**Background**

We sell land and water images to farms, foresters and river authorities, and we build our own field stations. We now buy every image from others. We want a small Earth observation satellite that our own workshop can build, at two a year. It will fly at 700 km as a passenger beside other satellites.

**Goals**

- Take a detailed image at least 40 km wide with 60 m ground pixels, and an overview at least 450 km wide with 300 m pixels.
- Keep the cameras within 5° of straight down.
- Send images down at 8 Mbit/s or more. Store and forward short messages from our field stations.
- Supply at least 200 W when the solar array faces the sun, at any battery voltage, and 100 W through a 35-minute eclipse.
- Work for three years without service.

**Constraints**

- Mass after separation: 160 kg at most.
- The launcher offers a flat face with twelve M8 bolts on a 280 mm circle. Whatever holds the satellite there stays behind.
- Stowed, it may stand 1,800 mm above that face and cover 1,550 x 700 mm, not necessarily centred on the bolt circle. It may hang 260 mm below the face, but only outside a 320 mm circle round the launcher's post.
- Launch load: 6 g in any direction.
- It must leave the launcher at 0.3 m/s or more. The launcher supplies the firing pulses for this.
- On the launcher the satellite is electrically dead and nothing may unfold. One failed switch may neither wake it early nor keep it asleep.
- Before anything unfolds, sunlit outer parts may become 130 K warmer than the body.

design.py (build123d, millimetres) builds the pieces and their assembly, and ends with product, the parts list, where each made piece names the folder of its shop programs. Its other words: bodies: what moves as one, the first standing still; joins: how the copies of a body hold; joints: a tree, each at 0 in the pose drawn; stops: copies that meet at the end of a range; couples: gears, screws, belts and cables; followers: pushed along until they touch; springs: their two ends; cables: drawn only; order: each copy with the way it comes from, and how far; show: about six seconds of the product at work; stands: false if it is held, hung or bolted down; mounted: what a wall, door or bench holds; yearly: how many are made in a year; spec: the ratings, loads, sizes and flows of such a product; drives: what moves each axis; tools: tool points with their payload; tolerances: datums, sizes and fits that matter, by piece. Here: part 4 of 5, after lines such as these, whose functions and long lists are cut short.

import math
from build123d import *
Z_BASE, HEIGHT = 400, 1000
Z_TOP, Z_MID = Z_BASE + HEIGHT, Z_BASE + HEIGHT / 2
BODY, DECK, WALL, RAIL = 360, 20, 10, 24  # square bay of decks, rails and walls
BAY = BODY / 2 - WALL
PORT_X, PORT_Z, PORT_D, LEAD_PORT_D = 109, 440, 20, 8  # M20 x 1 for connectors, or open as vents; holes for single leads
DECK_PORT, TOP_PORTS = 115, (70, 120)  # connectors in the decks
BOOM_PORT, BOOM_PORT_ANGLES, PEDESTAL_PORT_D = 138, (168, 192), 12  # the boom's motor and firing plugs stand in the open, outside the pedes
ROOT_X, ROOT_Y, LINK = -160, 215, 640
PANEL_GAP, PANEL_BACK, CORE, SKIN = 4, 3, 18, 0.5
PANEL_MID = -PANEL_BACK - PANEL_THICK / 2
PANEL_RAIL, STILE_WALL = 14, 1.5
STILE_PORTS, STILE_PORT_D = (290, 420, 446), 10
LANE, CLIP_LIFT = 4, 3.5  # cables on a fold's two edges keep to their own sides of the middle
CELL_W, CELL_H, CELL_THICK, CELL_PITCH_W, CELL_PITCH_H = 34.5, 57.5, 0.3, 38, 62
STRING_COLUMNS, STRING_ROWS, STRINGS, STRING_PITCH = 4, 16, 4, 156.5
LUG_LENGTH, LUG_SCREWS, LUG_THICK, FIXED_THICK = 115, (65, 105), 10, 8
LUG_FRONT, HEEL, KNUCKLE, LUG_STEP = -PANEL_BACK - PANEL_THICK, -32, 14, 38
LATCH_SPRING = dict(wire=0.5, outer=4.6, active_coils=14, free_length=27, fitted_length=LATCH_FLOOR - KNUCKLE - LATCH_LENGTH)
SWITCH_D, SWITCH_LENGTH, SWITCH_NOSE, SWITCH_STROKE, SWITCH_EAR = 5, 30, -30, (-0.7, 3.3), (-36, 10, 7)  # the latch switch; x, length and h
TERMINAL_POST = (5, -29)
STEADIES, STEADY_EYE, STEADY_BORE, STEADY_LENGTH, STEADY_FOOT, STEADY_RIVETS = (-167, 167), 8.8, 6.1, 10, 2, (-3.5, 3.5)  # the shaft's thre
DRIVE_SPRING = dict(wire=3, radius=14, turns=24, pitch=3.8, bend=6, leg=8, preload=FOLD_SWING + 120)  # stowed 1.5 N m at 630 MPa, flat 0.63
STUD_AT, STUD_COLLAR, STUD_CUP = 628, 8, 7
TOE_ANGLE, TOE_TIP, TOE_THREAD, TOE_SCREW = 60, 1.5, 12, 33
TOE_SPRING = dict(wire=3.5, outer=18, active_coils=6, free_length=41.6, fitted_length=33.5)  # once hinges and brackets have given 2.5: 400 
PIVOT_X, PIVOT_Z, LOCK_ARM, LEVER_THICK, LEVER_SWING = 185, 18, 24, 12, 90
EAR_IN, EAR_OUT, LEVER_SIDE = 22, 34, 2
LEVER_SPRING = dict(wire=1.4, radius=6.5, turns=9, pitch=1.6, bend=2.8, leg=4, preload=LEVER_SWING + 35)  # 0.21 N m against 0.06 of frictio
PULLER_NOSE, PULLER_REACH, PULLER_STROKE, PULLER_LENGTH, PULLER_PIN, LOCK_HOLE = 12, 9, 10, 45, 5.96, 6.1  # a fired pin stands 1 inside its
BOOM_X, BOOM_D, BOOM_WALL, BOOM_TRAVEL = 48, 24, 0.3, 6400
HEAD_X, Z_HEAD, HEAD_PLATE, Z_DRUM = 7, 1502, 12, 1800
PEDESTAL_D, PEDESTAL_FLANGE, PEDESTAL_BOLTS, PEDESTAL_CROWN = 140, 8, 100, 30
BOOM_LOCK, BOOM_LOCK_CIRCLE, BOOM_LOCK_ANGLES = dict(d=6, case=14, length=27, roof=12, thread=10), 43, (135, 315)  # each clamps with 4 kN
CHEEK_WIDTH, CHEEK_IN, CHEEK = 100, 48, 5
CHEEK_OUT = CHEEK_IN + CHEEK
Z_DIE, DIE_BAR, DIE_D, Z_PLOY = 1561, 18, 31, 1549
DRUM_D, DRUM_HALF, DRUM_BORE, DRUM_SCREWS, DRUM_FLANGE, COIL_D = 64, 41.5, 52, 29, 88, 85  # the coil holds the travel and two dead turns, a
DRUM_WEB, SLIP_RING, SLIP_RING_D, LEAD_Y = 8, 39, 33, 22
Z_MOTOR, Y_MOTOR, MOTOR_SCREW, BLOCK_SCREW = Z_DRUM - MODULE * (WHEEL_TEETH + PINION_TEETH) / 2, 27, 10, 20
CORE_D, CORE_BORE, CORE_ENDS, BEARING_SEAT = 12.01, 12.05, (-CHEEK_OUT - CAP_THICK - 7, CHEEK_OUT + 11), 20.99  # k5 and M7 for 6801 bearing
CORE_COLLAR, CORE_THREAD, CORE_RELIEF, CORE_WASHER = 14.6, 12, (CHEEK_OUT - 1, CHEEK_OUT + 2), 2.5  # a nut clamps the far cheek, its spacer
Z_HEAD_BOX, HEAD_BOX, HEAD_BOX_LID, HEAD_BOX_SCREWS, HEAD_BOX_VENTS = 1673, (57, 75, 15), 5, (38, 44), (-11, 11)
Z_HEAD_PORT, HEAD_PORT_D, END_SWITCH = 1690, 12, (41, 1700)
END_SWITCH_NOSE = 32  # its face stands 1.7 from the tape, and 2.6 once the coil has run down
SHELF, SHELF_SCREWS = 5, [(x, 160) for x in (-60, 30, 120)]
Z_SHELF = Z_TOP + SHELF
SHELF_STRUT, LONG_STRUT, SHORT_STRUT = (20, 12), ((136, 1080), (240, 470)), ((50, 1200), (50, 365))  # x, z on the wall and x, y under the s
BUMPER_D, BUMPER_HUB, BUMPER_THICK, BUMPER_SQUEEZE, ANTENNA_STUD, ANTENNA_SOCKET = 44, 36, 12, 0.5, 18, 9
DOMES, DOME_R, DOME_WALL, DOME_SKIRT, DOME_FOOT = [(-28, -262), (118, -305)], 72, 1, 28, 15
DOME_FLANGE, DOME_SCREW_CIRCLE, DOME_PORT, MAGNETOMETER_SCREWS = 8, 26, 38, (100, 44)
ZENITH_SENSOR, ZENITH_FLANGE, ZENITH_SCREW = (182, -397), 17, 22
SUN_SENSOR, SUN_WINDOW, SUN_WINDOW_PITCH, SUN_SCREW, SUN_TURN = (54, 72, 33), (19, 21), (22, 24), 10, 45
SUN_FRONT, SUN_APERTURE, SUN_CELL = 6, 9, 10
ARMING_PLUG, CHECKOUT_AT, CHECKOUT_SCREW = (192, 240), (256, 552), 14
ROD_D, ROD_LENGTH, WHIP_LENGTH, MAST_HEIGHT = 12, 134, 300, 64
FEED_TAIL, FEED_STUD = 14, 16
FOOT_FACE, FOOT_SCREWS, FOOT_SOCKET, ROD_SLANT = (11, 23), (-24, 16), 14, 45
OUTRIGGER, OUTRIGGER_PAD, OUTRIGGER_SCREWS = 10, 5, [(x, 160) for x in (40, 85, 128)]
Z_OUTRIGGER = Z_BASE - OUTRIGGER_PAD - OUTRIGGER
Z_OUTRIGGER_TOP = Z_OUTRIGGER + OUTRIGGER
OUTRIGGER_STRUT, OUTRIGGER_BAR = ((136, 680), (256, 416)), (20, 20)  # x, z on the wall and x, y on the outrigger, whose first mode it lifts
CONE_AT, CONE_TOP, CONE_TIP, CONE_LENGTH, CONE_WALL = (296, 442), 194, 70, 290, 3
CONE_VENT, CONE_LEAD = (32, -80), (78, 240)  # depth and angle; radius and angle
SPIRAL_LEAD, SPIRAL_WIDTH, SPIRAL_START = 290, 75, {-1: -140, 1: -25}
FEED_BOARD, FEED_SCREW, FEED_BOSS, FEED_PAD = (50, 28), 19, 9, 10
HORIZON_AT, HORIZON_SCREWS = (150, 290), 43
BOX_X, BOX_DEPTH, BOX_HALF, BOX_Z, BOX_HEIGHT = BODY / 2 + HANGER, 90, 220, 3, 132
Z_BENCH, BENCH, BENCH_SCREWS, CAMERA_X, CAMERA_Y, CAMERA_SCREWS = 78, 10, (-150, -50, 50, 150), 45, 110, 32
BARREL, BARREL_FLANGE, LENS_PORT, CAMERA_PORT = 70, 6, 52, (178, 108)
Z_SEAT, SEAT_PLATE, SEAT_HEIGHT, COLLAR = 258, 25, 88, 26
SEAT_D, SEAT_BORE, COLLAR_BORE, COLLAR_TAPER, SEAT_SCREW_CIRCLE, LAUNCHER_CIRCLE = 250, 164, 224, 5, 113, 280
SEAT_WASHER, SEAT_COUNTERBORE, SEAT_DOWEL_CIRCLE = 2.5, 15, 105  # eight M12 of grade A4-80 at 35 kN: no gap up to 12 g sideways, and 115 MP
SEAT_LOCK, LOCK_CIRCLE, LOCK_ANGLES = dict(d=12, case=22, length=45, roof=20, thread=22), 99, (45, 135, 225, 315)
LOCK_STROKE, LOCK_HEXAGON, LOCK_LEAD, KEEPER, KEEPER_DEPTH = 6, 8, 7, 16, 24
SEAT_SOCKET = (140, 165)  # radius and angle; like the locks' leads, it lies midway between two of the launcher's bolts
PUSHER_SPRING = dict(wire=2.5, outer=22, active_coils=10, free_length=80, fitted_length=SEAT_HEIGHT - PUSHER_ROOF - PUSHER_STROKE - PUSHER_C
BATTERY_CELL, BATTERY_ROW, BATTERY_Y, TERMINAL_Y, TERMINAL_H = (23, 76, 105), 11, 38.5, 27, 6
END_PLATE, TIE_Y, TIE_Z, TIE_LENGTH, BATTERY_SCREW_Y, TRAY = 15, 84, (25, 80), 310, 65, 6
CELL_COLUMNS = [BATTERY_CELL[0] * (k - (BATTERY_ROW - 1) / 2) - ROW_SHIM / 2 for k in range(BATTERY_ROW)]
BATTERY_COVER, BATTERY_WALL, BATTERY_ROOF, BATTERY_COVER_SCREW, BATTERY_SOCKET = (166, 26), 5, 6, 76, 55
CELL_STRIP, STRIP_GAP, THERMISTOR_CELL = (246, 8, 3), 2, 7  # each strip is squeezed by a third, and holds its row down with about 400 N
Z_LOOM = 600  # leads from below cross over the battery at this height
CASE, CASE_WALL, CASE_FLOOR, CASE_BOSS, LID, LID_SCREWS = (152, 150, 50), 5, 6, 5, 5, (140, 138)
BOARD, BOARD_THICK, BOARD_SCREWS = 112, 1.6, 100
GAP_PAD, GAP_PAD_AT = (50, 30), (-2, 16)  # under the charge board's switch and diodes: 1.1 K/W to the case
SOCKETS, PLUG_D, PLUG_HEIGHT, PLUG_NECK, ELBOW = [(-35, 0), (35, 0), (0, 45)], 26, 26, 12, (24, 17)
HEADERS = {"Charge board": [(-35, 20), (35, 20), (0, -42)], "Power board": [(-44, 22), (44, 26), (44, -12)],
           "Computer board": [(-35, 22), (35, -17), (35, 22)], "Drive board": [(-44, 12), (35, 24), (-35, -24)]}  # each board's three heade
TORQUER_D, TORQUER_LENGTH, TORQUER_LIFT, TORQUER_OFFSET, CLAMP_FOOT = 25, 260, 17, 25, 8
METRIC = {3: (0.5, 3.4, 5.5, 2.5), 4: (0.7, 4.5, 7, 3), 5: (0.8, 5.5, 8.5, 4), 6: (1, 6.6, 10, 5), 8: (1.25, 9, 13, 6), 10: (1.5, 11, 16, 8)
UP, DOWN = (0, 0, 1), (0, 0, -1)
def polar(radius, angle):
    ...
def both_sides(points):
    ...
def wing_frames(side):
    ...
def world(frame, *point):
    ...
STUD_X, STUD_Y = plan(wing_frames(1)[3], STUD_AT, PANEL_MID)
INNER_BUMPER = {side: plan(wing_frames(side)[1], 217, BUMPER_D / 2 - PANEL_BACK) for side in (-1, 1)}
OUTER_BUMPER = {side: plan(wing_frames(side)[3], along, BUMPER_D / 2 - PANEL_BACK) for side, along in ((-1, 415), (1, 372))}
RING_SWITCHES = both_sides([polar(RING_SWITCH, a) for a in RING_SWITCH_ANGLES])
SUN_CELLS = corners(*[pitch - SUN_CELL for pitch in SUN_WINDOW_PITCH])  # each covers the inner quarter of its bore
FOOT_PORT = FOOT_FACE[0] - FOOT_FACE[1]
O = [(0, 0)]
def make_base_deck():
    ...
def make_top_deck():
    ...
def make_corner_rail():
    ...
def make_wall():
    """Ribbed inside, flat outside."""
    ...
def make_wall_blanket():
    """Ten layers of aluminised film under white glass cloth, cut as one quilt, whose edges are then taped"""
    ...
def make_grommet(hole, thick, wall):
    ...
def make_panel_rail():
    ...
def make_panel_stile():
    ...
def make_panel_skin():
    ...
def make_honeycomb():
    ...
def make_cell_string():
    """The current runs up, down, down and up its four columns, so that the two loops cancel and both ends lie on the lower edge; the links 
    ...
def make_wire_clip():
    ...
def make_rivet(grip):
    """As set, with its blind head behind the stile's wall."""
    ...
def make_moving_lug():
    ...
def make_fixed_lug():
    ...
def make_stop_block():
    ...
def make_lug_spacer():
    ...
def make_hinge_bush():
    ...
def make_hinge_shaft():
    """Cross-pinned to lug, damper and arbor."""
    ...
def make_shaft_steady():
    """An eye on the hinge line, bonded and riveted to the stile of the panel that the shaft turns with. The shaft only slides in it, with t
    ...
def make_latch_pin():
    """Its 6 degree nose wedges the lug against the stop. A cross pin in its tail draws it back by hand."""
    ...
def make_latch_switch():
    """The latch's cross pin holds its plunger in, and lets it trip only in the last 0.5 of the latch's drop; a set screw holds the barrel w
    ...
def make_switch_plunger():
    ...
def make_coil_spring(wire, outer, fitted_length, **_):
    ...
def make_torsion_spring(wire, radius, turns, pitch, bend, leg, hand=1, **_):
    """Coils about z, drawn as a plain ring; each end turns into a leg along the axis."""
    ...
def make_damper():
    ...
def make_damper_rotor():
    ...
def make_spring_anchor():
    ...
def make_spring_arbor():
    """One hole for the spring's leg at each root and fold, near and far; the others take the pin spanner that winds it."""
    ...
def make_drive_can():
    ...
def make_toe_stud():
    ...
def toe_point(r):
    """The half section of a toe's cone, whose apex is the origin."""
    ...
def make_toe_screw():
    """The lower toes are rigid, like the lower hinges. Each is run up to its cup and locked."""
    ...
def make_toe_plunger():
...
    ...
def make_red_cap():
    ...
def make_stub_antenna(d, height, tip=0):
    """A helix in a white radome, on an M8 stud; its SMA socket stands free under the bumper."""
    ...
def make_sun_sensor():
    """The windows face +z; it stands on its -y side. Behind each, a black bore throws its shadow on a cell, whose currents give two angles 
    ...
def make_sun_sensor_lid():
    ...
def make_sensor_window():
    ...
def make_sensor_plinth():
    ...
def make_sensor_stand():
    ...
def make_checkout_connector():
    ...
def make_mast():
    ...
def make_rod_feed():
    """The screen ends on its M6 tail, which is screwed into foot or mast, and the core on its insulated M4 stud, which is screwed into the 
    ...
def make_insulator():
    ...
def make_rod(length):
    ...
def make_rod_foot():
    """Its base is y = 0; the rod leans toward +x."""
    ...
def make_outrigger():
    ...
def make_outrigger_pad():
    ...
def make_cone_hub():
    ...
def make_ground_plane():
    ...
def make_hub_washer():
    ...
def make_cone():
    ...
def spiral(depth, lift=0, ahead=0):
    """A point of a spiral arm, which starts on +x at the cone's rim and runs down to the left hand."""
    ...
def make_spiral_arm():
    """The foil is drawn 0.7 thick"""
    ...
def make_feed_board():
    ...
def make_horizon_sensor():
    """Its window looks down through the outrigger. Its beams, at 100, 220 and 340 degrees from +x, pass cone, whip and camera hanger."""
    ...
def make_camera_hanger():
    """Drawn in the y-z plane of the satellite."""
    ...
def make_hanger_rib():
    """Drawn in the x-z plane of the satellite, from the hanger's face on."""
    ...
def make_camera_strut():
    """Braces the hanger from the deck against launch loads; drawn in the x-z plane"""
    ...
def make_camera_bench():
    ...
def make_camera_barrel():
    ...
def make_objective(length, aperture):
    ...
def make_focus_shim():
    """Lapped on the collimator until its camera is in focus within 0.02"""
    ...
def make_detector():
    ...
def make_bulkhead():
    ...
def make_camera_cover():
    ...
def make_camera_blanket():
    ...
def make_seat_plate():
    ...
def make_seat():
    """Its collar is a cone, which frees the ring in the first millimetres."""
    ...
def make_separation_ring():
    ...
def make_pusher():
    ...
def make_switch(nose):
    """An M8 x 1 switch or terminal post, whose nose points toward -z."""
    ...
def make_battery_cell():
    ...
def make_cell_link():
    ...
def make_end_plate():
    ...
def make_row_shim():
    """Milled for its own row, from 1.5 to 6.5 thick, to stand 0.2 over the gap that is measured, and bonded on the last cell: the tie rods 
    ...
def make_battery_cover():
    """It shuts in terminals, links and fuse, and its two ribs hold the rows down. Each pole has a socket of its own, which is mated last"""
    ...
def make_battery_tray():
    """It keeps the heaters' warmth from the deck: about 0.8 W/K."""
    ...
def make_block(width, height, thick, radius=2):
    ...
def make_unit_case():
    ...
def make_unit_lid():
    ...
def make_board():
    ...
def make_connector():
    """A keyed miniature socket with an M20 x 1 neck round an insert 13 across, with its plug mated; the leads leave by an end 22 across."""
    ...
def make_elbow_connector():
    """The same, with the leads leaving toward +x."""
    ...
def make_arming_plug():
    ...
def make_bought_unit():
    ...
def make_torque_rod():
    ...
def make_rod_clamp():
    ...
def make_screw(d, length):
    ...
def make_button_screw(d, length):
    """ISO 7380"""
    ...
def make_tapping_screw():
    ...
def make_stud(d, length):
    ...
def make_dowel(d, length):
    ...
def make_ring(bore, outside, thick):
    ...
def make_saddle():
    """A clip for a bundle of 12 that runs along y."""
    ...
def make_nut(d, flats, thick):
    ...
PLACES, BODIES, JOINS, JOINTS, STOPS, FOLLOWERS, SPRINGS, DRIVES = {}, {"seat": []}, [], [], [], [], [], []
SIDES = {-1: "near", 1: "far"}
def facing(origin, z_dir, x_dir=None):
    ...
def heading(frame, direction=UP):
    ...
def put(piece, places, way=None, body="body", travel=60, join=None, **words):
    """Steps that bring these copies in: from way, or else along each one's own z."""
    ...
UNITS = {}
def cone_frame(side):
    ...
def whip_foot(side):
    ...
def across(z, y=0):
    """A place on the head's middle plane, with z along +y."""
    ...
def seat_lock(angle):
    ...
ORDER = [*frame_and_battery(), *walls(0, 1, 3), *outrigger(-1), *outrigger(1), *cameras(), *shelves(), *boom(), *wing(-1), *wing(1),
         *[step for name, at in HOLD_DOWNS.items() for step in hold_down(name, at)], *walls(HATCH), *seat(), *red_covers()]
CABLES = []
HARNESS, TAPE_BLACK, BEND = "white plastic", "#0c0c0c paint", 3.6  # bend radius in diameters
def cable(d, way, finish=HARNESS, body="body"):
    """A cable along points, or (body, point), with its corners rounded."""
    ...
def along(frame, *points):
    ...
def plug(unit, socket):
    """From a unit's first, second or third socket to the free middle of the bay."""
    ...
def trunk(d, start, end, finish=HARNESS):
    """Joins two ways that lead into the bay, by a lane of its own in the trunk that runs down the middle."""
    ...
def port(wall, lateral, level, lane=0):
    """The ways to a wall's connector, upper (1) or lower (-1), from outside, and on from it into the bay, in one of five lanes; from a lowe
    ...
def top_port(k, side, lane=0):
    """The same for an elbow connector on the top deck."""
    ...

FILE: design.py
def boom_port(k, lane=0):
    """The same for a lead that leaves the pedestal by its grommet."""
    frame, (reach, height) = Rot(0, 0, BOOM_PORT_ANGLES[k]) * Pos(0, lane, Z_TOP), ELBOW
    return along(frame, (PEDESTAL_D / 2 - 24, 0, height), (BOOM_PORT - reach, 0, height)), along(frame, (BOOM_PORT, 0, -PLUG_NECK), (BOOM_PORT, 0, -DECK - 30))


def lead(d, way, connector, end):
    """An outside lead ends in its own assembly's plug; the bay's loom goes on from that socket."""
    outside, inside = connector
    cable(d, way + outside)
    trunk(min(d, 6), inside, end)


def bay_harness():
    lines = {1: ("Command radio-1", "Drive board-1", "Image transmitter-1", "Signal processor-1", "Memory-1"), 2: ("Command radio-2", "Relay radio-1", "Image transmitter-2", "Memory-2")}
    for k, units in lines.items():
        power, computer, charge, memory = (f"{kind}-{k}" for kind in ("Power board", "Computer board", "Charge board", "Memory"))
        links = [(charge, 2, power, 1), (power, 3, computer, 2), (memory, 2, "Signal processor-1", 2), (memory, 2, f"Image transmitter-{k}", 1), *[(power, 2, unit, 1) for unit in units]]
        for link in links:
            trunk(5, plug(*link[:2]), plug(*link[2:]))
        rise = Z_LOOM - PLACES["Battery heater"][k - 1].position.Z
        trunk(2, along(PLACES["Battery heater"][k - 1], (0, 0, 1), (0, 0, 16), (64, 0, 16), (64, 0, -44), (64, rise, -44)), plug(power, 3))
    trunk(3, plug("Computer board-1", 2), plug("Computer board-2", 2))
    for unit, at in UNITS.items():
        for socket, header in zip(SOCKETS, HEADERS.get(unit[:-2], ())):
            cable(3, along(at, (*socket, CASE[2] + LID - PLUG_NECK), (*socket, 33), (*header, 31), (*header, CASE_FLOOR + CASE_BOSS + BOARD_THICK)))
    for rod in PLACES["Torque rod"]:
        end = -TORQUER_LENGTH / 2
        way = along(rod, (0, 0, end), (0, 0, end - 11), (-20, 28, end - 11)) + along(Pos(0, 0, 20) * rod, (0, 75, end + 30))
        trunk(2.5, way, plug("Drive board-1", 2))


def battery_harness():
    """Under the cover each pole and a thermistor are wired to their socket, with slack to lift it."""
    tops, neck, end = PLACES["Battery cover"][0], BATTERY_COVER[1] - PLUG_NECK, BATTERY_COVER[1] + PLUG_HEIGHT
    for k, side, colour in ((1, 1, "red plastic"), (2, -1, "black plastic")):
        x, y, low = CELL_COLUMNS[0], side * (BATTERY_SOCKET - 4), TERMINAL_H / 2
        cable(3, along(tops, (x, side * (BATTERY_Y + TERMINAL_Y - 3.5), low), (x, y, low), (-3, y, low), (-3, y, neck)), colour)
        for n in (1, 2):
            trunk(4, along(tops, (-3, y, end), (-3, y, end + 18 + 5 * n)), plug(f"Power board-{n}", 1), colour)
        y = side * BATTERY_SOCKET
        cable(2, along(tops, (CELL_COLUMNS[THERMISTOR_CELL] - 4, y, 1.5), (4, y, 1.5), (4, y, neck)))
        trunk(2, along(tops, (4, y, end), (4, y, end + 18)), plug(f"Charge board-{k}", 3))


def firing_harness():
    drive, floor = plug("Drive board-1", 3), Z_BASE + DECK
    for k, side in enumerate((1, -1)):
        end = -BOOM_LOCK["roof"] - BOOM_LOCK["length"] - LOCK_HEXAGON
        lead(3, along(PLACES["Boom lock"][k], (0, 0, end), (0, 0, Z_TOP + ELBOW[1] - Z_HEAD)), boom_port(1, 1.7 * side), drive)
        lead(3, along(PLACES["Pin puller"][k], (0, 0, PULLER_LENGTH), (0, 0, PULLER_LENGTH + 15), (30, 17, PORT_X - EAR_OUT)), port(0, side, side), drive)
    arming = [(*ARMING_PLUG, Z_SHELF - 7), (*ARMING_PLUG, Z_TOP - 45)]
    arming += [(BODY / 2 + 36, BODY / 2, Z_MID + PORT_Z)]
    switches = [[(x, y, floor), (x, y, Z_LOOM)] for x, y in RING_SWITCHES]
    lead(3, arming, port(0, -1, 1), drive)
    for k, (first, second) in enumerate((switches[::3], switches[1:3]), 1):  # each loop has two switches that face each other across the ring
        lead(3, arming, port(0, -1, 1, k), plug(f"Power board-{k}", 1))
        lead(2, arming, port(0, -1, 1, k + 2), first)
        cable(2, first + [(first[1][0], first[1][1] / 4, Z_LOOM), (second[1][0], second[1][1] / 4, Z_LOOM)] + second[::-1])
        for n in (1, 2):
            trunk(2, second, plug(f"Power board-{n}", 1))
    (r, end), wall, over = SEAT_SOCKET, SEAT_D / 2 + 2.5, Z_SEAT + 54
    for k, angle in enumerate(LOCK_ANGLES):  # taped along the seat's wall, inside the heads of the launcher's bolts and under the keeper screws
        tail, low, way = -SEAT_LOCK["roof"] - SEAT_LOCK["length"] - LOCK_HEXAGON, LOCK_LEAD - SEAT_HEIGHT, 1 if angle < end else -1
        z = Z_SEAT + (27 if k in (0, 3) else 22)
        arc = [(*polar(wall, a), z) for a in range(angle + 6 * way, end - 18 * way, 6 * way)] + [(*polar(wall, end - 12 * way), over)]
        x, y = polar(r, end - way * (1 if k in (1, 2) else 0.3))
        cable(3, along(seat_lock(angle), (0, 0, tail), (0, 0, low), (r - 4 - LOCK_CIRCLE, 0, low)) + arc + [(x, y, over), (x, y, Z_SEAT + PLUG_HEIGHT)], body="seat")


def boom_harness():
    way = [(BOOM_X + BOOM_D / 2 - BOOM_WALL, 0, Z_HEAD + 36), (BOOM_X - 2, 0, Z_HEAD + 36), (BOOM_X, 0, Z_HEAD + 14), (BOOM_X, 0, Z_TOP + ELBOW[1])]
    lead(3, way, boom_port(0), plug("Drive board-1", 2))
    cable(BOOM_D - 1, [(BOOM_X, 0, Z_HEAD + 45.5), ("head", (BOOM_X, 0, Z_DIE + DIE_BAR))], TAPE_BLACK)  # the tube that the tape forms as it is paid out
    block = [(HEAD_X, -CHEEK_OUT - 7, Z_HEAD_PORT), (HEAD_X, -CHEEK_OUT - 7, Z_HEAD_BOX + 2)]
    ring_end = DRUM_WEB - DRUM_HALF + SLIP_RING
    cable(2, along(PLACES["Drum"][0], (DRUM_D / 2, 0, LEAD_Y), (21.5, 0, LEAD_Y), (23.5, 0, 0), (SLIP_RING_D / 2, 0, 0)), body="drum")
    through_core = along(across(Z_DRUM), (7.2, 0, ring_end + 2), (19, 0, ring_end + 2), (19, 0, LEAD_Y), (0, 0, LEAD_Y), (0, 0, CORE_ENDS[1] + 13))
    cable(2, through_core + [(HEAD_X, CORE_ENDS[1] + 13, Z_HEAD_PORT), *block], body="head")
    cable(3, [(HEAD_X, -25, Z_MOTOR - 13), (HEAD_X, -25, Z_HEAD_PORT), *block], body="head")
    x, z = END_SWITCH
    cable(2, [(x, CHEEK_OUT + 20, z), (x, CHEEK_OUT + 30, z), (HEAD_X + 3, CHEEK_OUT + 30, Z_HEAD_PORT), (HEAD_X + 3, -CHEEK_IN + 10, Z_HEAD_PORT), *block], body="head")


def shelf_harness():
    under, lying = Z_TOP - 48, Z_SHELF + 7
    for k, (x, y) in enumerate(DOMES):
        z = Z_SHELF + DOME_FOOT + DOME_FLANGE + 12
        lead(2.5, [(x, y + 29, z), (x, y + DOME_PORT, z), (x, y + DOME_PORT, under)], port(3, 1 - 2 * k, 1, 2), plug(f"Computer board-{k + 1}", 1))
    for k, (x, y) in enumerate((INNER_BUMPER[-1], OUTER_BUMPER[-1]), 1):
        lead(3, [(x, y, Z_SHELF - ANTENNA_STUD - ANTENNA_SOCKET), (x, y, under), ((x + PORT_X) / 2 - 40 * (k == 1), -245, under)], port(3, -1, 1, 2 + k), plug(f"Command radio-{k}", 2))
    lead(2.5, [(*OUTER_BUMPER[1], Z_SHELF + MAST_HEIGHT - FEED_TAIL), (*OUTER_BUMPER[1], under)], port(1, 1, 1, 4), plug("Relay radio-1", 2))
    lead(2.5, rod_lead(PLACES["Rod foot"][-1], 45), port(1, 1, 1, 2), plug("Command radio-1", 2))
    (x, y), (zx, zy) = CHECKOUT_AT, ZENITH_SENSOR
    lead(12, [(x, 14 - y, lying), (zx + 30, zy - 55, lying), (zx + 48, zy, lying), (205, -300, lying), (190, -225, lying)], top_port(1, -1), plug("Power board-2", 1))
    near_run = [(x - 24, -y, lying), (x - 50, 20 - y, lying), (zx - 50, zy - 30, lying), (52, -340, lying), (42, -255, lying)]
    lead(12, near_run, top_port(0, -1, -3), plug("Computer board-2", 2))
    lead(4, [(zx - 35, zy, lying), (zx - 90, zy + 15, lying + 6), (60, -345, lying - 4), (52, -255, lying - 4)], top_port(0, -1, 6), plug("Computer board-2", 3))
    far_run = [(x, y - 14, lying), (x - 30, y - 50, lying), (190, 400, lying), (85, 300, lying)]
    lead(12, far_run, top_port(0, 1), plug("Power board-1", 1))
    crossing = [(x - 24, y, lying), (x - 60, y - 45, lying), (150, 400, lying), (60, 290, lying), (56, 215, lying + 10), (95, 160, lying + 22), (95, 85, lying + 16), (120, 0, lying + 10), (150, -110, lying + 20), (175, -185, lying + 18), (205, -235, lying + 12),
                (217, -300, lying), (zx + 58, zy, lying + 12), (x - 2, -470, lying + 8), (x + 10, 14 - y, lying)]
    cable(12, crossing)
    for host, run, leg, share in (("Near", near_run, 1, 0.3), ("Near", near_run, 1, 0.75), ("Far", far_run, 1, 0.6), ("Far", far_run, 2, 0.8), ("Far", crossing, 1, 0.4)):
        clip("Saddle", f"{host.lower()} shelf", f"{host} shelf-1", *run[leg:leg + 2], share, lying - Z_SHELF)
    for k, (sensor, run) in enumerate(zip(PLACES["Sun sensor"], ([(100, 208, lying + 6)], [(205, 380, lying), (228, 300, lying), (214, 225, lying), (170, 185, lying)]))):
        side, back = -SUN_SENSOR[0] / 2, SUN_SENSOR[2] - SUN_FRONT - 1
        loop = along(sensor, (side + 8, 10, SUN_SENSOR[2] / 2), (side - 24 + 8 * k, 10, SUN_SENSOR[2] / 2))
        for cell in SUN_CELLS:
            cable(0.8, along(sensor, (*cell, back), (*cell, SUN_SENSOR[2] / 2)) + loop[:1])
        lead(4, loop + run, top_port(1, 1, 8 * k - 4), plug(f"Computer board-{k + 1}", 1))


def clip(piece, group_name, host, start, end, share, lift, turn=Location()):
    """Glued down under a straight length of cable, while its host is on the bench."""
    at = Vector(start) + (Vector(end) - Vector(start)) * share
    across_it = math.degrees(math.atan2(end[1] - start[1], end[0] - start[0])) - 90
    steps = next(step["steps"] for step in ORDER if step.get("group") == group_name)
    steps += put(piece, Pos(at.X, at.Y, at.Z - lift) * Rot(0, 0, across_it) * turn, UP, join=[(host, "glue")])


def rod_lead(foot, beyond_plate):
    """From the feed's tail through foot and plate."""
    x, y = polar(-FOOT_SOCKET - FEED_TAIL, ROD_SLANT)
    return along(foot, (FOOT_FACE[0] + x, FOOT_FACE[1] + y, 0), (FOOT_PORT - 1.5, -1.5, 0), (FOOT_PORT - 1.5, -beyond_plate, 0))


def nadir_harness():
    for k, side in enumerate((1, -1), 1):
        wall, cone = 2 - side, cone_frame(side)
        board = CONE_WALL + FEED_BOSS - CONE_LENGTH
        x, y = polar(*CONE_LEAD)
        lying = [(px, side * py, Z_OUTRIGGER + OUTRIGGER + CLIP_LIFT) for px, py in ((228, 335), (212, 280))]
        feed = along(cone, (0, 0, board + BOARD_THICK), (0, 0, board + 60), (x, side * y, -25), (x, side * y, 46))
        lead(3, feed + lying + [(195, side * 228, Z_BASE + 40)], port(wall, side, -1, 1), plug(f"Image transmitter-{k}", 2))
        clip("Wire clip", f"{SIDES[side]} outrigger", f"Outrigger-{3 - k}", *lying, 0.5, CLIP_LIFT, facing((0, 0, 0), (0, 1, 0), UP))
        for pad, turn in ((1, 0), (-1, 180)):
            arm, tip = cone * Rot(0, 0, SPIRAL_START[side] + turn), CONE_LENGTH - 6
            inside = along(cone, (0, pad * FEED_PAD, board), (0, pad * FEED_PAD, board - 5), (0, pad * 1.2, board - 6), (0, pad * 1.2, -CONE_LENGTH - 3))
            cable(0.8, inside + along(arm, (*spiral(tip, 1.3)[:2], -CONE_LENGTH - 3), spiral(tip, 1.2)), "tin")  # the adhesive that stakes it in the tip is not drawn
            spiral_wire(arm, tip)
        lead(2.5, rod_lead(whip_foot(side), 55), port(wall, side, -1, 2), plug("Relay radio-1" if side > 0 else "Command radio-2", 2))
        x, (y, z), end = BOX_X + CAMERA_X, CAMERA_PORT, Z_BASE - PLUG_HEIGHT
        ways = ([(x, CAMERA_Y + 38, z), (x, y, z), (BAY - 10, y, z), (BAY - 10, y, Z_SEAT + 40), (150, 115, end - 35)], [(DECK_PORT, DECK_PORT, end - 20), (DECK_PORT, DECK_PORT, end)],
                [(DECK_PORT, DECK_PORT, Z_BASE + PLUG_NECK), (DECK_PORT, DECK_PORT, Z_LOOM)])
        way, *connector = [[(x, side * y, z) for x, y, z in points] for points in ways]
        lead(4, way, connector, plug("Signal processor-1", 2))
    x, y = polar(49.5, 250)
    lead(4, [(HORIZON_AT[0] + x, HORIZON_AT[1] + y, Z_MID - PORT_Z - 5)], port(1, 1, -1, 3), plug("Computer board-1", 3))


def spiral_wire(arm, tip, d=2, steps=12):
    """The bright wire that is soldered along the middle of a foil arm."""
    depths, lift = [tip - (tip - 4) * k / steps for k in range(steps + 1)], 0.8 + d / 2
    ways = [Vector(spiral(depth - 0.5, lift)) - Vector(spiral(depth + 0.5, lift)) for depth in depths]
    CABLES.append({"d": d, "finish": "tin", "through": [["body", world(arm, *spiral(depth, lift)), heading(arm, way.normalized())] for depth, way in zip(depths, ways)]})

def wing_harness(side):
    name, (root, inner, fold, outer) = SIDES[side], wing_frames(side)
    unit = 1 if side > 0 else 2

    def on(part, x, y, z):
        return f"{name} {part} panel", world(inner if part == "inner" else outer, x, y, side * (Z_MID - z))

    def edge(part, out, z, lane=0):
        """Over the edge that a panel shows at the fold."""
        return on(part, LINK - PANEL_GAP + out if part == "inner" else PANEL_GAP - out, PANEL_MID + lane, z)

    def from_port(part, height, way, lane, depth=None):
        depth = depth or deep
        return [edge(part, -depth, Z_MID + height - (inward + 1.43 * (depth - deep)) * way), edge(part, CLIP_LIFT, Z_MID + height + 6.1 * way, lane / 2), edge(part, CLIP_LIFT, Z_MID + height + 14 * way, lane)]

    def behind_root(z):
        """Between the root's shaft and the body, to the wing's connector."""
        return along(root, (-14, 18, side * (Z_MID - z)), (12, 30, side * (Z_MID - z)))

    (low, middle, high), deep, inward = STILE_PORTS, 10, 13.2  # a loop is spliced so far inside its stile, and so far past its port
    turn = [edge("inner", CLIP_LIFT, 1285, LANE), edge("inner", CLIP_LIFT, 1220, 0), edge("outer", CLIP_LIFT, 1220, -2 * LANE), edge("outer", CLIP_LIFT, 1236, -LANE)]
    cable(3.5, from_port("inner", high, -1, LANE, CORE - STILE_WALL) + turn + from_port("outer", middle, -1, -LANE, CORE - STILE_WALL)[::-1])  # earths the outer frame
    for first, second, lane in (("inner", "outer", LANE), ("outer", "inner", -LANE)):
        over = [edge(part, CLIP_LIFT, z, y) for part, z, y in ((first, 572, lane), (first, 556, lane / 2 - LANE), (second, 534, lane / 2 - LANE), (second, 519, lane))]
        cable(3.5, from_port(first, -low, -1, lane) + over + from_port(second, -middle, 1, lane)[::-1])
    cable(2.5, [edge("inner", CLIP_LIFT, 886, LANE), edge("inner", CLIP_LIFT, 856, 0), edge("outer", CLIP_LIFT, 856, -1.5 * LANE), edge("outer", CLIP_LIFT, 878, -LANE)], "tin")  # bonding strap
    for level in (1, -1):  # the upper lead earths the frame; the lower one is the twisted pair that carries the current
        z = Z_MID + level * high
        loop = [on("inner", PANEL_GAP + CORE - STILE_WALL, PANEL_MID, z), on("inner", -12, PANEL_MID, z), world(root, -18, -6, side * (Z_MID - z))]
        lead(4, loop + behind_root(z), port(2 - side, -side, level, 1), plug(f"Charge board-{unit}", 1))
    margin, front, z = Z_MID - (CELL_PITCH_H * (STRING_ROWS - 1) + CELL_H) / 2 - 0.7, LUG_FRONT - 0.75, Z_MID - high
    splices = (Z_MID - low + inward, Z_MID - middle - inward)
    for column, beside_other, order in ((0, 1.6, 1), (2, 0, -1)):  # plus and minus run side by side under the strings
        tabs = [LINK / 2 + STRING_PITCH * (k - (STRINGS - 1) / 2) + CELL_PITCH_W * (column - (STRING_COLUMNS - 1) / 2) for k in range(STRINGS)]
        lane, y = margin - beside_other, PANEL_MID - 2 + beside_other
        for part in ("inner", "outer"):
            for start, end in zip(tabs, tabs[1:]):
                cable(1.5, [on(part, x, front, height) for x, height in ((start, margin), (start + 10, lane), (end - 10, lane), (end, margin))])
        # Their tails go round the edge into the stiles, where they meet the lower lead and the fold's two lower loops
        splice = dict(zip(("inner", "outer"), splices[::order]))
        for part, tab, face, out in (("inner", tabs[0], PANEL_GAP, -1), ("inner", tabs[-1], LINK - PANEL_GAP, 1), ("outer", tabs[0], PANEL_GAP, -1)):
            at_root = part == "inner" and out < 0
            beside = face + (5 if at_root else 2) * out
            tail = [on(part, tab, front, margin), on(part, face - 12 * out, front - 1.5, lane), on(part, beside, front - 1.5, lane + 6), on(part, beside, y, lane + 24), on(part, beside, y, z)]
            inside = [on(part, face - out * (CORE - STILE_WALL), y, z)] if at_root else [on(part, face - deep * out, y, z), edge(part, -deep, splice[part])]
            cable(1.5, tail + inside, TAPE_BLACK)
    x, y = TERMINAL_POST
    tail, z = side * (HEIGHT / 2 + LUG_THICK + FIXED_THICK + 20), Z_MID - PORT_Z
    back, level = SWITCH_NOSE - SWITCH_LENGTH, side * (HEIGHT / 2 + LUG_THICK + FIXED_THICK / 2)
    for frame, body in ((root, "body"), (fold, f"{name} inner panel")):  # from each latch switch to its post
        low_point = tail + side * 15
        cable(2, along(frame, (back, 0, level), (back - 12, 0, level), (back - 12, 0, low_point), (-20, y - 7, low_point), (x + 2, y, low_point), (x + 2, y, tail)), body=body)
    way = along(root, (x, y, tail), (x, y, tail + side * 12), (-24, y - 12, tail + side * 12), (-24, y - 12, tail - side * 70), (-24, -6, side * PORT_Z))
    lead(2, way + behind_root(z), port(2 - side, -side, -1, 2), plug(f"Computer board-{unit}", 1))
    way = along(fold, (x, y, tail), (x, y, tail + side * 10), (-28, y - 3, tail + side * 10), (-130, -1.5, tail + side * 10), (-130, -1.5, tail - side * 60))
    sag = [on("inner", 260, -1.5, Z_BASE + 22), on("inner", 240, 0, Z_BASE - 8), on("inner", 200, LUG_FRONT, Z_BASE - 5), on("inner", 135, LUG_FRONT - 2, Z_BASE - 18), on("inner", 125, 4, Z_BASE - 10), on("inner", 110, 1, Z_BASE + 22)]
    way = [(f"{name} inner panel", p) for p in way] + sag + [on("inner", 40, 1, Z_BASE + 22), on("inner", 24, 6, z - 10)]
    lead(3, way, port(2 - side, -side, -1, 3), plug(f"Computer board-{unit}", 1))


bay_harness()
battery_harness()
firing_harness()
boom_harness()
shelf_harness()
nadir_harness()
wing_harness(-1)
wing_harness(1)


def copies(piece, shape):
    return [where * shape for where in PLACES[piece]]


if __name__ == "__main__":
    assembly = Compound(children=[
        *copies("Base deck", make_base_deck()),  # Base deck
        *copies("Top deck", make_top_deck()),  # Top deck
        *copies("Corner rail", make_corner_rail()),  # Corner rail
        *copies("Wall", make_wall()),  # Wall
        *copies("Wall blanket", make_wall_blanket()),  # Wall blanket
        *copies("Panel rail", make_panel_rail()),  # Panel rail
        *copies("Panel stile", make_panel_stile()),  # Panel stile
        *copies("Panel skin", make_panel_skin()),  # Panel skin
        *copies("Moving lug", make_moving_lug()),  # Moving lug
        *copies("Fixed lug", make_fixed_lug()),  # Fixed lug
        *copies("Stop block", make_stop_block()),  # Stop block
        *copies("Lug spacer", make_lug_spacer()),  # Lug spacer
        *copies("Hinge bush", make_hinge_bush()),  # Hinge bush
        *copies("Hinge shaft", make_hinge_shaft()),  # Hinge shaft
        *copies("Shaft steady", make_shaft_steady()),  # Shaft steady
        *copies("Latch pin", make_latch_pin()),  # Latch pin
        *copies("Latch spring", make_coil_spring(**LATCH_SPRING)),  # Latch spring
        *copies("Near drive spring", make_torsion_spring(**DRIVE_SPRING, hand=-1)),  # Near drive spring
        *copies("Far drive spring", make_torsion_spring(**DRIVE_SPRING)),  # Far drive spring
        *copies("Spring anchor", make_spring_anchor()),  # Spring anchor
        *copies("Spring arbor", make_spring_arbor()),  # Spring arbor
        *copies("Drive can", make_drive_can()),  # Drive can
        *copies("Toe stud", make_toe_stud()),  # Toe stud
        *copies("Toe screw", make_toe_screw()),  # Toe screw
        *copies("Toe plunger", make_toe_plunger()),  # Toe plunger
        *copies("Toe sleeve", make_toe_sleeve()),  # Toe sleeve
        *copies("Toe spring", make_coil_spring(**TOE_SPRING)),  # Toe spring
        *copies("Hold-down bracket", make_hold_down_bracket()),  # Hold-down bracket
        *copies("Hold-down lever", make_hold_down_lever()),  # Hold-down lever
        *copies("Lever spring", make_torsion_spring(**LEVER_SPRING, hand=-1)),  # Lever spring
        *copies("Spring sleeve", make_spring_sleeve()),  # Spring sleeve
        *copies("Bumper", make_bumper()),  # Bumper
        *copies("Bumper tyre", make_bumper_tyre()),  # Bumper tyre
        *copies("Pedestal", make_pedestal()),  # Pedestal
        *copies("Root plug", make_root_plug()),  # Root plug
        *copies("Head plate", make_head_plate()),  # Head plate
        *copies("Guide pin", make_guide_pin()),  # Guide pin
        *copies("Tip weight", make_tip_weight()),  # Tip weight
        *copies("Near cheek", make_near_cheek()),  # Near cheek
        *copies("Far cheek", make_far_cheek()),  # Far cheek
        *copies("Tape guide", make_tape_guide()),  # Tape guide
        *copies("Die bar", make_die_bar()),  # Die bar
        *copies("Ring die", make_ring_die()),  # Ring die
        *copies("Drum", make_drum()),  # Drum
        *copies("Drum wheel", make_drum_wheel()),  # Drum wheel
        *copies("Pinion", make_pinion()),  # Pinion
        *copies("Drum core", make_drum_core()),  # Drum core
        *copies("Core spacer", make_core_spacer()),  # Core spacer
        *copies("Core cap", make_core_cap()),  # Core cap
        *copies("Motor block", make_motor_block()),  # Motor block
        *copies("Head box", make_head_box()),  # Head box
        *copies("Head box lid", make_head_box_lid()),  # Head box lid
        *copies("Near shelf", make_near_shelf()),  # Near shelf
        *copies("Far shelf", make_far_shelf()),  # Far shelf
        *copies("Near shelf strut", make_strut(LONG_STRUT, -1)),  # Near shelf strut
        *copies("Far shelf strut", make_strut(LONG_STRUT, 1)),  # Far shelf strut
        *copies("Short shelf strut", make_strut(SHORT_STRUT, 1)),  # Short shelf strut
        *copies("Dome base", make_dome_base()),  # Dome base
        *copies("Dome", make_dome()),  # Dome
        *copies("Dome cover", make_dome_cover()),  # Dome cover
        *copies("Red cap", make_red_cap()),  # Red cap
        *copies("Sun sensor", make_sun_sensor()),  # Sun sensor
        *copies("Sun sensor lid", make_sun_sensor_lid()),  # Sun sensor lid
        *copies("Sensor plinth", make_sensor_plinth()),  # Sensor plinth
        *copies("Sensor stand", make_sensor_stand()),  # Sensor stand
        *copies("Mast", make_mast()),  # Mast
        *copies("Insulator", make_insulator()),  # Insulator
        *copies("Rod", make_rod(ROD_LENGTH)),  # Rod
        *copies("Whip", make_rod(WHIP_LENGTH)),  # Whip
        *copies("Rod foot", make_rod_foot()),  # Rod foot
        *copies("Outrigger", make_outrigger()),  # Outrigger
        *copies("Outrigger pad", make_outrigger_pad()),  # Outrigger pad
        *copies("Near outrigger strut", make_strut(OUTRIGGER_STRUT, -1, OUTRIGGER_BAR, Z_OUTRIGGER_TOP)),  # Near outrigger strut
        *copies("Far outrigger strut", make_strut(OUTRIGGER_STRUT, 1, OUTRIGGER_BAR, Z_OUTRIGGER_TOP)),  # Far outrigger strut
        *copies("Cone hub", make_cone_hub()),  # Cone hub
        *copies("Ground plane", make_ground_plane()),  # Ground plane
        *copies("Hub washer", make_hub_washer()),  # Hub washer
        *copies("Red hub washer", make_hub_washer()),  # Red hub washer
        *copies("Cone", make_cone()),  # Cone
        *copies("Feed board", make_feed_board()),  # Feed board
        *copies("Camera hanger", make_camera_hanger()),  # Camera hanger
        *copies("Hanger rib", make_hanger_rib()),  # Hanger rib
        *copies("Camera strut", make_camera_strut()),  # Camera strut
        *copies("Camera bench", make_camera_bench()),  # Camera bench
        *copies("Camera barrel", make_camera_barrel()),  # Camera barrel
        *copies("Focus shim", make_focus_shim()),  # Focus shim
        *copies("Bulkhead", make_bulkhead()),  # Bulkhead
        *copies("Camera cover", make_camera_cover()),  # Camera cover
        *copies("Camera blanket", make_camera_blanket()),  # Camera blanket
        *copies("Seat plate", make_seat_plate()),  # Seat plate
        *copies("Seat", make_seat()),  # Seat
        *copies("Separation ring", make_separation_ring()),  # Separation ring
        *copies("Pusher", make_pusher()),  # Pusher
        *copies("Pusher spring", make_coil_spring(**PUSHER_SPRING)),  # Pusher spring
        *copies("Cell link", make_cell_link()),  # Cell link
        *copies("End plate", make_end_plate()),  # End plate
        *copies("Battery tray", make_battery_tray()),  # Battery tray
        *copies("Row shim", make_row_shim()),  # Row shim
        *copies("Battery cover", make_battery_cover()),  # Battery cover
        *copies("Unit case", make_unit_case()),  # Unit case
        *copies("Unit lid", make_unit_lid()),  # Unit lid
        *copies("Rod clamp", make_rod_clamp()),  # Rod clamp
        *copies("Charge board", make_board()),  # Charge board
        *copies("Power board", make_board()),  # Power board
        *copies("Computer board", make_board()),  # Computer board
        *copies("Drive board", make_board()),  # Drive board
        *copies("Honeycomb", make_honeycomb()),  # Honeycomb
        *copies("Cell string", make_cell_string()),  # Cell string
        *copies("Wire clip", make_wire_clip()),  # Wire clip
        *copies("Edge rivet", make_rivet(STILE_WALL)),  # Edge rivet
        *copies("Steady rivet", make_rivet(STILE_WALL + STEADY_FOOT)),  # Steady rivet
        *copies("Toe plug", make_toe_plug()),  # Toe plug
        *copies("Pin puller", make_puller_case()),  # Pin puller
        *copies("Puller pin", make_puller_pin()),  # Puller pin
        *copies("Seat lock", make_lock(**SEAT_LOCK)),  # Seat lock
        *copies("Seat lock piston", make_lock_piston(**SEAT_LOCK)),  # Seat lock piston
        *copies("Seat lock stud", make_lock_stud(**SEAT_LOCK)),  # Seat lock stud
        *copies("Boom lock", make_lock(**BOOM_LOCK)),  # Boom lock
        *copies("Boom lock piston", make_lock_piston(**BOOM_LOCK)),  # Boom lock piston
        *copies("Boom lock stud", make_lock_stud(**BOOM_LOCK)),  # Boom lock stud
        *copies("Gearmotor", make_gearmotor()),  # Gearmotor
        *copies("Motor shaft", make_motor_shaft()),  # Motor shaft
        *copies("Boom tube", make_boom_tube()),  # Boom tube
        *copies("Tape ploy", make_tape_ploy()),  # Tape ploy
        *copies("Tape coil", make_tape_coil()),  # Tape coil
        *copies("Terminal block", make_block(20, 30, 10)),  # Terminal block
        *copies("Battery heater", make_block(50, 50, 1)),  # Battery heater
        *copies("Magnetometer", make_magnetometer()),  # Magnetometer
        *copies("Streamer", make_streamer(0, 40)),  # Streamer
        *copies("Long streamer", make_streamer(37, 135)),  # Long streamer
        *copies("Tag", make_tag()),  # Tag
        *copies("Zenith sun sensor", make_zenith_sensor()),  # Zenith sun sensor
        *copies("Telemetry antenna", make_stub_antenna(26, 48)),  # Telemetry antenna
        *copies("Beacon antenna", make_stub_antenna(33, 97, 65)),  # Beacon antenna
        *copies("Sensor cell", make_block(SUN_CELL, SUN_CELL, 1, 0)),  # Sensor cell
        *copies("Sensor window", make_sensor_window()),  # Sensor window
        *copies("Checkout connector", make_checkout_connector()),  # Checkout connector
        *copies("Spiral arm", make_spiral_arm()),  # Spiral arm
        *copies("Rod feed", make_rod_feed()),  # Rod feed
        *copies("Horizon sensor", make_horizon_sensor()),  # Horizon sensor
        *copies("Narrow objective", make_objective(62, 36)),  # Narrow objective
        *copies("Wide objective", make_objective(63, 28)),  # Wide objective
        *copies("Detector", make_detector()),  # Detector
        *copies("Latch switch", make_latch_switch()),  # Latch switch
        *copies("Latch switch plunger", make_switch_plunger()),  # Latch switch plunger
        *copies("Terminal post", make_switch(FIXED_THICK)),  # Terminal post
        *copies("End switch", make_switch(END_SWITCH_NOSE)),  # End switch
        *copies("Separation switch", make_switch(27)),  # Separation switch
        *copies("Battery cell", make_battery_cell()),  # Battery cell
        *copies("Cell strip", make_block(*CELL_STRIP, 0)),  # Cell strip
        *copies("Gap pad", make_block(*GAP_PAD, CASE_BOSS)),  # Gap pad
        *copies("Connector", make_connector()),  # Connector
        *copies("Coaxial connector", make_connector()),  # Coaxial connector
        *copies("Elbow connector", make_elbow_connector()),  # Elbow connector
        *copies("Arming plug", make_arming_plug()),  # Arming plug
        *copies("Signal processor", make_bought_unit()),  # Signal processor
        *copies("Memory", make_bought_unit()),  # Memory
        *copies("Image transmitter", make_bought_unit()),  # Image transmitter
        *copies("Command radio", make_bought_unit()),  # Command radio
        *copies("Relay radio", make_bought_unit()),  # Relay radio
        *copies("Cheek grommet", make_grommet(HEAD_PORT_D, CHEEK, 1)),  # Cheek grommet
        *copies("Stile grommet", make_grommet(STILE_PORT_D, STILE_WALL, 1)),  # Stile grommet
        *copies("Pedestal grommet", make_grommet(PEDESTAL_PORT_D, 6, 1)),  # Pedestal grommet
        *copies("Lead grommet", make_grommet(LEAD_PORT_D, SHELF, 0.8)),  # Lead grommet
        *copies("Drum sleeve", make_ring(4, 5.95, 6)),  # Drum sleeve
        *copies("Core sleeve", make_ring(4.2, 4.95, 4)),  # Core sleeve
        *copies("Switch magnet", make_dowel(6, 3)),  # Switch magnet
        *copies("Battery fuse", make_block(9, 32, 5)),  # Battery fuse
        *copies("Thermistor", make_block(8, 8, 3)),  # Thermistor
        *copies("Root damper", make_damper()),  # Root damper
        *copies("Root damper rotor", make_damper_rotor()),  # Root damper rotor
        *copies("Fold damper", make_damper()),  # Fold damper
        *copies("Fold damper rotor", make_damper_rotor()),  # Fold damper rotor
        *copies("Slip ring", make_ring(16.1, SLIP_RING_D, SLIP_RING)),  # Slip ring
        *copies("Slip ring sleeve", make_ring(12, 16, SLIP_RING + 1)),  # Slip ring sleeve
        *copies("Saddle", make_saddle()),  # Saddle
        *copies("Guide washer", make_ring(5.3, 15, 1.2)),  # Guide washer
        *copies("Torque rod", make_torque_rod()),  # Torque rod
        *copies("Frame screw", make_screw(8, 30)),  # Frame screw
        *copies("Battery screw", make_screw(6, 30)),  # Battery screw
        *copies("Battery cover screw", make_screw(4, 35)),  # Battery cover screw
        *copies("Ring screw", make_screw(8, 30)),  # Ring screw
        *copies("Wall screw", make_screw(5, 20)),  # Wall screw
        *copies("Unit screw", make_screw(5, 16)),  # Unit screw
        *copies("Clamp screw", make_screw(5, 16)),  # Clamp screw
        *copies("Board screw", make_screw(3, 6)),  # Board screw
        *copies("Lid screw", make_screw(3, 10)),  # Lid screw
        *copies("Top foot screw", make_screw(4, 10)),  # Top foot screw
        *copies("Whip foot screw", make_screw(4, 16)),  # Whip foot screw
        *copies("Horizon screw", make_screw(4, 16)),  # Horizon screw
        *copies("Hub screw", make_screw(5, 25)),  # Hub screw
        *copies("Outrigger screw", make_screw(6, 25)),  # Outrigger screw
        *copies("Outrigger strut screw", make_screw(5, 20)),  # Outrigger strut screw
        *copies("Rib screw", make_screw(4, 16)),  # Rib screw
        *copies("Camera screw", make_screw(5, 16)),  # Camera screw
        *copies("Barrel screw", make_screw(4, 25)),  # Barrel screw
        *copies("Cover screw", make_screw(3, 8)),  # Cover screw
        *copies("Hanger screw", make_screw(6, 20)),  # Hanger screw
        *copies("Sensor lid screw", make_screw(3, 6)),  # Sensor lid screw
        *copies("Shelf item screw", make_screw(4, 12)),  # Shelf item screw
        *copies("Magnetometer screw", make_screw(3, 10)),  # Magnetometer screw
        *copies("Dome screw", make_screw(3, 6)),  # Dome screw
        *copies("Dome base screw", make_screw(5, 16)),  # Dome base screw
        *copies("Bumper screw", make_screw(8, 16)),  # Bumper screw
        *copies("Plinth screw", make_screw(4, 16)),  # Plinth screw
        *copies("Stand screw", make_screw(4, 30)),  # Stand screw
        *copies("Shelf screw", make_screw(5, 16)),  # Shelf screw
        *copies("Pedestal screw", make_screw(6, 20)),  # Pedestal screw
        *copies("Cheek screw", make_screw(5, 12)),  # Cheek screw
        *copies("Motor screw", make_screw(3, 8)),  # Motor screw
        *copies("Block screw", make_screw(4, 12)),  # Block screw
        *copies("Weight screw", make_screw(6, 16)),  # Weight screw
        *copies("Wheel screw", make_screw(3, 10)),  # Wheel screw
        *copies("Cap screw", make_screw(3, 10)),  # Cap screw
        *copies("Die screw", make_button_screw(5, 12)),  # Die screw
        *copies("Box screw", make_button_screw(4, 25)),  # Box screw
        *copies("Moving lug screw", make_screw(4, 20)),  # Moving lug screw
        *copies("Fixed lug screw", make_screw(4, 30)),  # Fixed lug screw
        *copies("Anchor screw", make_screw(3, 30)),  # Anchor screw
        *copies("Strut screw", make_screw(6, 35)),  # Strut screw
        *copies("Guide screw", make_screw(5, 10)),  # Guide screw
        *copies("Can screw", make_screw(3, 6)),  # Can screw
        *copies("Bracket screw", make_screw(5, 16)),  # Bracket screw
        *copies("Seat screw", make_screw(12, 35)),  # Seat screw
        *copies("Seat washer", make_ring(13, 24, SEAT_WASHER)),  # Seat washer
        *copies("Core washer", make_ring(13, 24, CORE_WASHER)),  # Core washer
        *copies("Tapping screw", make_tapping_screw()),  # Tapping screw
        *copies("Pinion set screw", make_stud(3, 4)),  # Pinion set screw
        *copies("Switch set screw", make_stud(3, 4)),  # Switch set screw
        *copies("Keeper screw", make_stud(6, KEEPER)),  # Keeper screw
        *copies("Tie rod", make_stud(6, TIE_LENGTH)),  # Tie rod
        *copies("Tie nut", make_nut(6, 10, 5.2)),  # Tie nut
        *copies("Toe nut", make_nut(12, 18, 6)),  # Toe nut
        *copies("Core nut", make_nut(CORE_THREAD, 18, 6)),  # Core nut
        *copies("Frame dowel", make_dowel(3, 12)),  # Frame dowel
        *copies("Moving lug dowel", make_dowel(4, 20)),  # Moving lug dowel
        *copies("Fixed lug dowel", make_dowel(4, 28)),  # Fixed lug dowel
        *copies("Short dowel", make_dowel(4, 12)),  # Short dowel
        *copies("Seat key", make_dowel(8, 16)),  # Seat key
        *copies("Seat dowel", make_dowel(8, 20)),  # Seat dowel
        *copies("Core pin", make_dowel(4, 40)),  # Core pin
        *copies("Cross pin", make_dowel(2.5, 24)),  # Cross pin
        *copies("Damper pin", make_dowel(2.5, 16)),  # Damper pin
        *copies("Pivot pin", make_dowel(6, 65)),  # Pivot pin
        *copies("Stop pin", make_dowel(6, 65)),  # Stop pin
        *copies("Bearing inner ring", make_ring(12, 14.9, 5)),  # Bearing inner ring
        *copies("Bearing outer ring", make_ring(15.4, 21, 5)),  # Bearing outer ring
    ])


def made(folder, material, finish, **words):
    return {"folder": folder, "material": material, "finish": finish, **words}


def bought(name, finish, grams, **words):
    return {"bought": name, "finish": finish, "grams": grams, **words}


def standard(name):
    return {"bought": name, "finish": STEEL}


def male(d, z0, z1, pitch=None):
    return [{"male": True, "d": d, "pitch": pitch or METRIC[d][0], "from": [0, 0, z0], "to": [0, 0, z1]}]


def female(d, points, z0, z1):
    return [{"male": False, "d": d, "pitch": METRIC[d][0], "from": [x, y, z0], "to": [x, y, z1]} for x, y in points]


def positions(zone, points):
    return {"features": [{"at": at, "position": zone} for at in points]}


WHITE, DARK, GREY, RED = "white paint", "#34364a paint", "dark grey anodised aluminium", "#e0182d plastic"
BRIGHT, POLISHED, STEEL, CLOTH = "aluminium", "polished aluminium", "stainless steel", "white fabric"
INITIATOR = "1 ohm bridge behind a 5.6 ohm resistor, fires at 3.5 A"
PULLER = f"pyrotechnic pin puller actuator M12, 10 mm stroke, 2 kN, bears 3 kN sideways, {INITIATOR}"
SEAT_LOCK_UNIT, BOOM_LOCK_UNIT = (f"pyrotechnic release bolt actuator {size} of preload, {INITIATOR}" for size in ("M12, 35 kN", "M6, 4 kN"))
GEARMOTOR = "DC gear motor 26 mm, 28 V 6 W, planetary 300:1, 2 N m, with brake and encoder"
BOOM_TAPE = "storable tubular boom tape, blackened beryllium copper 78 x 0.127, 7.2 m, with interlocking edges, a bonded 12-core polyimide flat cable 0.2 thick and an end window"
ROOT_DAMPER, FOLD_DAMPER = (f"rotary viscous damper 38 x 20, hollow shaft, {rate} N m s a radian when opening, free when closing" for rate in (40, 4))  # open in 24 s and 10 s
SLIP_RING_UNIT = "through-bore slip ring 12 x 33, 12 ways, 2 A"
LIMIT_SWITCH = "sealed plunger limit switch 5 x 30, 4 mm of stroke at 1 N, trips 0.3 from its free end, shut when free, 28 V"
RIBBON = "remove-before-flight ribbon 20 mm"

product = {
    "name": "1 Earth observation satellite",
    "yearly": 2,
    "pieces": {
        "Base deck": made("base_deck", "aluminium 6061-T6", BRIGHT),
        "Top deck": made("top_deck", "aluminium 6061-T6", WHITE),
        "Corner rail": made("corner_rail", "aluminium 6061-T6", BRIGHT),
        "Wall": made("wall", "aluminium 6061-T6", WHITE),
        "Wall blanket": made("wall_blanket", "fabric", CLOTH),
        "Panel rail": made("panel_rail", "aluminium 6061-T6", DARK, threads=female(6, [(STUD_AT - LINK / 2, 0)], PANEL_RAIL / 2, -PANEL_RAIL / 2)),
        "Panel stile": made("panel_stile", "aluminium 6061-T6", DARK),
        "Panel skin": made("panel_skin", "aluminium 5052-H32", WHITE),
        "Moving lug": made("moving_lug", "aluminium 7075-T6", GREY),
        "Fixed lug": made("fixed_lug", "aluminium 7075-T6", GREY),
        "Stop block": made("stop_block", "aluminium 7075-T6", GREY),
        "Lug spacer": made("lug_spacer", "aluminium 6061-T6", GREY),
        "Hinge bush": made("hinge_bush", "phosphor bronze", "bronze"),
        "Hinge shaft": made("hinge_shaft", "stainless steel 304", STEEL),
        "Shaft steady": made("shaft_steady", "aluminium 7075-T6", GREY),
        "Latch pin": made("latch_pin", "stainless steel 303", STEEL),
        "Latch spring": made("latch_spring", "stainless steel 304", STEEL),
        "Near drive spring": made("near_drive_spring", "stainless spring steel 301", STEEL),
        "Far drive spring": made("far_drive_spring", "stainless spring steel 301", STEEL),
        "Spring anchor": made("spring_anchor", "aluminium 6061-T6", GREY),
        "Spring arbor": made("spring_arbor", "aluminium 6061-T6", BRIGHT),
        "Drive can": made("drive_can", "aluminium 6061-T6", WHITE),
        "Toe stud": made("toe_stud", "stainless steel 303", STEEL, threads=male(6, -2, -10)),
        "Toe screw": made("toe_screw", "stainless steel 303", STEEL, threads=male(TOE_THREAD, toe_point(TOE_THREAD / 2)[-1][1], TOE_SCREW - 2)),
        "Toe plunger": made("toe_plunger", "stainless steel 303", STEEL),
        "Toe sleeve": made("toe_sleeve", "aluminium 7075-T6", GREY, threads=male(TOE_THREAD, -3, -LEVER_THICK)),
        "Toe spring": made("toe_spring", "stainless steel 304", STEEL),
        "Hold-down bracket": made("hold_down_bracket", "aluminium 7075-T6", GREY),
        "Hold-down lever": made("hold_down_lever", "aluminium 7075-T6", GREY, threads=female(TOE_THREAD, both_sides([(STUD_X - PIVOT_X, STUD_Y)]), LEVER_THICK / 2, -LEVER_THICK / 2)),
        "Lever spring": made("lever_spring", "stainless spring steel 301", STEEL),
        "Spring sleeve": made("spring_sleeve", "PTFE", "white plastic"),
        "Bumper": made("bumper", "aluminium 6061-T6", BRIGHT, threads=female(8, O, BUMPER_THICK, 0)),
        "Bumper tyre": made("bumper_tyre", "silicone", "white rubber"),
        "Pedestal": made("pedestal", "aluminium 6061-T6", WHITE, threads=female(10, [(BOOM_X, 0)], Z_HEAD - Z_TOP, Z_HEAD - Z_TOP - PEDESTAL_CROWN)),
        "Root plug": made("root_plug", "aluminium 6061-T6", BRIGHT, threads=male(10, -3, -16)),
        "Head plate": made("head_plate", "aluminium 6061-T6", BRIGHT),
        "Guide pin": made("guide_pin", "stainless steel 303", STEEL),
        "Tip weight": made("tip_weight", "stainless steel 316", POLISHED),
        "Near cheek": made("near_cheek", "aluminium 6061-T6", POLISHED),
        "Far cheek": made("far_cheek", "aluminium 6061-T6", POLISHED),
        "Tape guide": made("tape_guide", "aluminium 6061-T6", "black anodised aluminium"),
        "Die bar": made("die_bar", "aluminium 6061-T6", BRIGHT),
        "Ring die": made("ring_die", "PTFE", "white plastic"),
        "Drum": made("drum", "aluminium 6061-T6", "black anodised aluminium"),
        "Drum wheel": made("drum_wheel", "aluminium 7075-T6", "black anodised aluminium"),
        "Pinion": made("pinion", "stainless steel 303", STEEL),

        "Drum core": made("drum_core", "stainless steel 303", STEEL, threads=male(CORE_THREAD, CORE_RELIEF[1], CORE_ENDS[1])),
        "Core spacer": made("core_spacer", "stainless steel 303", STEEL),
        "Core cap": made("core_cap", "aluminium 6061-T6", BRIGHT),
        "Motor block": made("motor_block", "aluminium 6061-T6", BRIGHT),
        "Head box": made("head_box", "aluminium 6061-T6", BRIGHT),
        "Head box lid": made("head_box_lid", "aluminium 6061-T6", BRIGHT),
        "Near shelf": made("near_shelf", "aluminium 6061-T6", WHITE),
        "Far shelf": made("far_shelf", "aluminium 6061-T6", WHITE),
        "Near shelf strut": made("near_shelf_strut", "aluminium 6061-T6", BRIGHT),
        "Far shelf strut": made("far_shelf_strut", "aluminium 6061-T6", BRIGHT),
        "Short shelf strut": made("short_shelf_strut", "aluminium 6061-T6", BRIGHT),
        "Dome base": made("dome_base", "aluminium 6061-T6", WHITE),
        "Dome": made("dome", "aluminium 5052-H32", WHITE),
        "Dome cover": made("dome_cover", "PA12", RED),
        "Red cap": made("red_cap", "PA12", RED),
        "Sun sensor": made("sun_sensor", "aluminium 6061-T6", WHITE, inside="black paint"),
        "Sun sensor lid": made("sun_sensor_lid", "aluminium 5052-H32", WHITE),
        "Sensor plinth": made("sensor_plinth", "aluminium 6061-T6", WHITE),
        "Sensor stand": made("sensor_stand", "aluminium 6061-T6", GREY),
        "Mast": made("mast", "aluminium 6061-T6", BRIGHT, threads=male(8, -2.5, -ANTENNA_STUD)),
        "Insulator": made("insulator", "phenolic laminate", "#4a2418 plastic"),
        "Rod": made("rod", "aluminium 6061-T6", BRIGHT),
        "Whip": made("whip", "aluminium 6061-T6", BRIGHT),
        "Rod foot": made("rod_foot", "aluminium 6061-T6", BRIGHT),
        "Outrigger": made("outrigger", "aluminium 6061-T6", BRIGHT),
        "Outrigger pad": made("outrigger_pad", "aluminium 6061-T6", BRIGHT),
        "Near outrigger strut": made("near_outrigger_strut", "aluminium 6061-T6", BRIGHT),
        "Far outrigger strut": made("far_outrigger_strut", "aluminium 6061-T6", BRIGHT),
        "Cone hub": made("cone_hub", "aluminium 6061-T6", BRIGHT),
        "Ground plane": made("ground_plane", "aluminium 5052-H32", BRIGHT),
        "Hub washer": made("hub_washer", "aluminium 5052-H32", WHITE),
        "Red hub washer": made("hub_washer", "aluminium 5052-H32", "#e0402a paint"),
        "Cone": made("cone", "PA12", "#6b4420 paint"),
        "Feed board": made("feed_board", "FR4", "green plastic"),
        "Camera hanger": made("camera_hanger", "aluminium 6061-T6", BRIGHT),
        "Hanger rib": made("hanger_rib", "aluminium 6061-T6", BRIGHT),
        "Camera strut": made("camera_strut", "aluminium 6061-T6", BRIGHT),
        "Camera bench": made("camera_bench", "aluminium 6061-T6", BRIGHT),
        "Camera barrel": made("camera_barrel", "aluminium 6061-T6", "black anodised aluminium"),
        "Focus shim": made("focus_shim", "aluminium 6061-T6", BRIGHT),
        "Bulkhead": made("bulkhead", "aluminium 6061-T6", WHITE),
        "Camera cover": made("camera_cover", "aluminium 5052-H32", WHITE),
        "Camera blanket": made("camera_blanket", "fabric", CLOTH),
        "Seat plate": made("seat_plate", "aluminium 6061-T6", BRIGHT),
        "Seat": made("seat", "aluminium 6061-T6", BRIGHT),
        "Separation ring": made("separation_ring", "aluminium 6061-T6", BRIGHT),
        "Pusher": made("pusher", "stainless steel 303", STEEL),
        "Pusher spring": made("pusher_spring", "stainless steel 304", STEEL),
        "Cell link": made("cell_link", "copper", "copper"),
        "End plate": made("end_plate", "aluminium 6061-T6", BRIGHT),
        "Battery tray": made("battery_tray", "phenolic laminate", "#4a2418 plastic"),
        "Row shim": made("row_shim", "aluminium 6061-T6", BRIGHT),
        "Battery cover": made("battery_cover", "phenolic laminate", "#4a2418 plastic"),
        "Unit case": made("unit_case", "aluminium 6061-T6", BRIGHT),
        "Unit lid": made("unit_lid", "aluminium 6061-T6", BRIGHT),
        "Rod clamp": made("rod_clamp", "aluminium 6061-T6", BRIGHT),
        "Charge board": made("charge_board", "FR4", "green plastic"),
        "Power board": made("power_board", "FR4", "green plastic"),
        "Computer board": made("computer_board", "FR4", "green plastic"),
        "Drive board": made("drive_board", "FR4", "green plastic"),
        "Honeycomb": bought("aluminium honeycomb core slice 18 mm, 37 kg/m3", "aluminium", 390),
        "Cell string": bought("solar cell string, 4 x 16 glass-covered gallium arsenide cells, laid in soft silicone on polyimide film, wired as two opposed loops with both ends on one edge, with blocking diode, 55 V 0.55 A", "#10131c glossy plastic", 210),
        "Wire clip": bought("adhesive cable clip 4 mm", STEEL, 1),
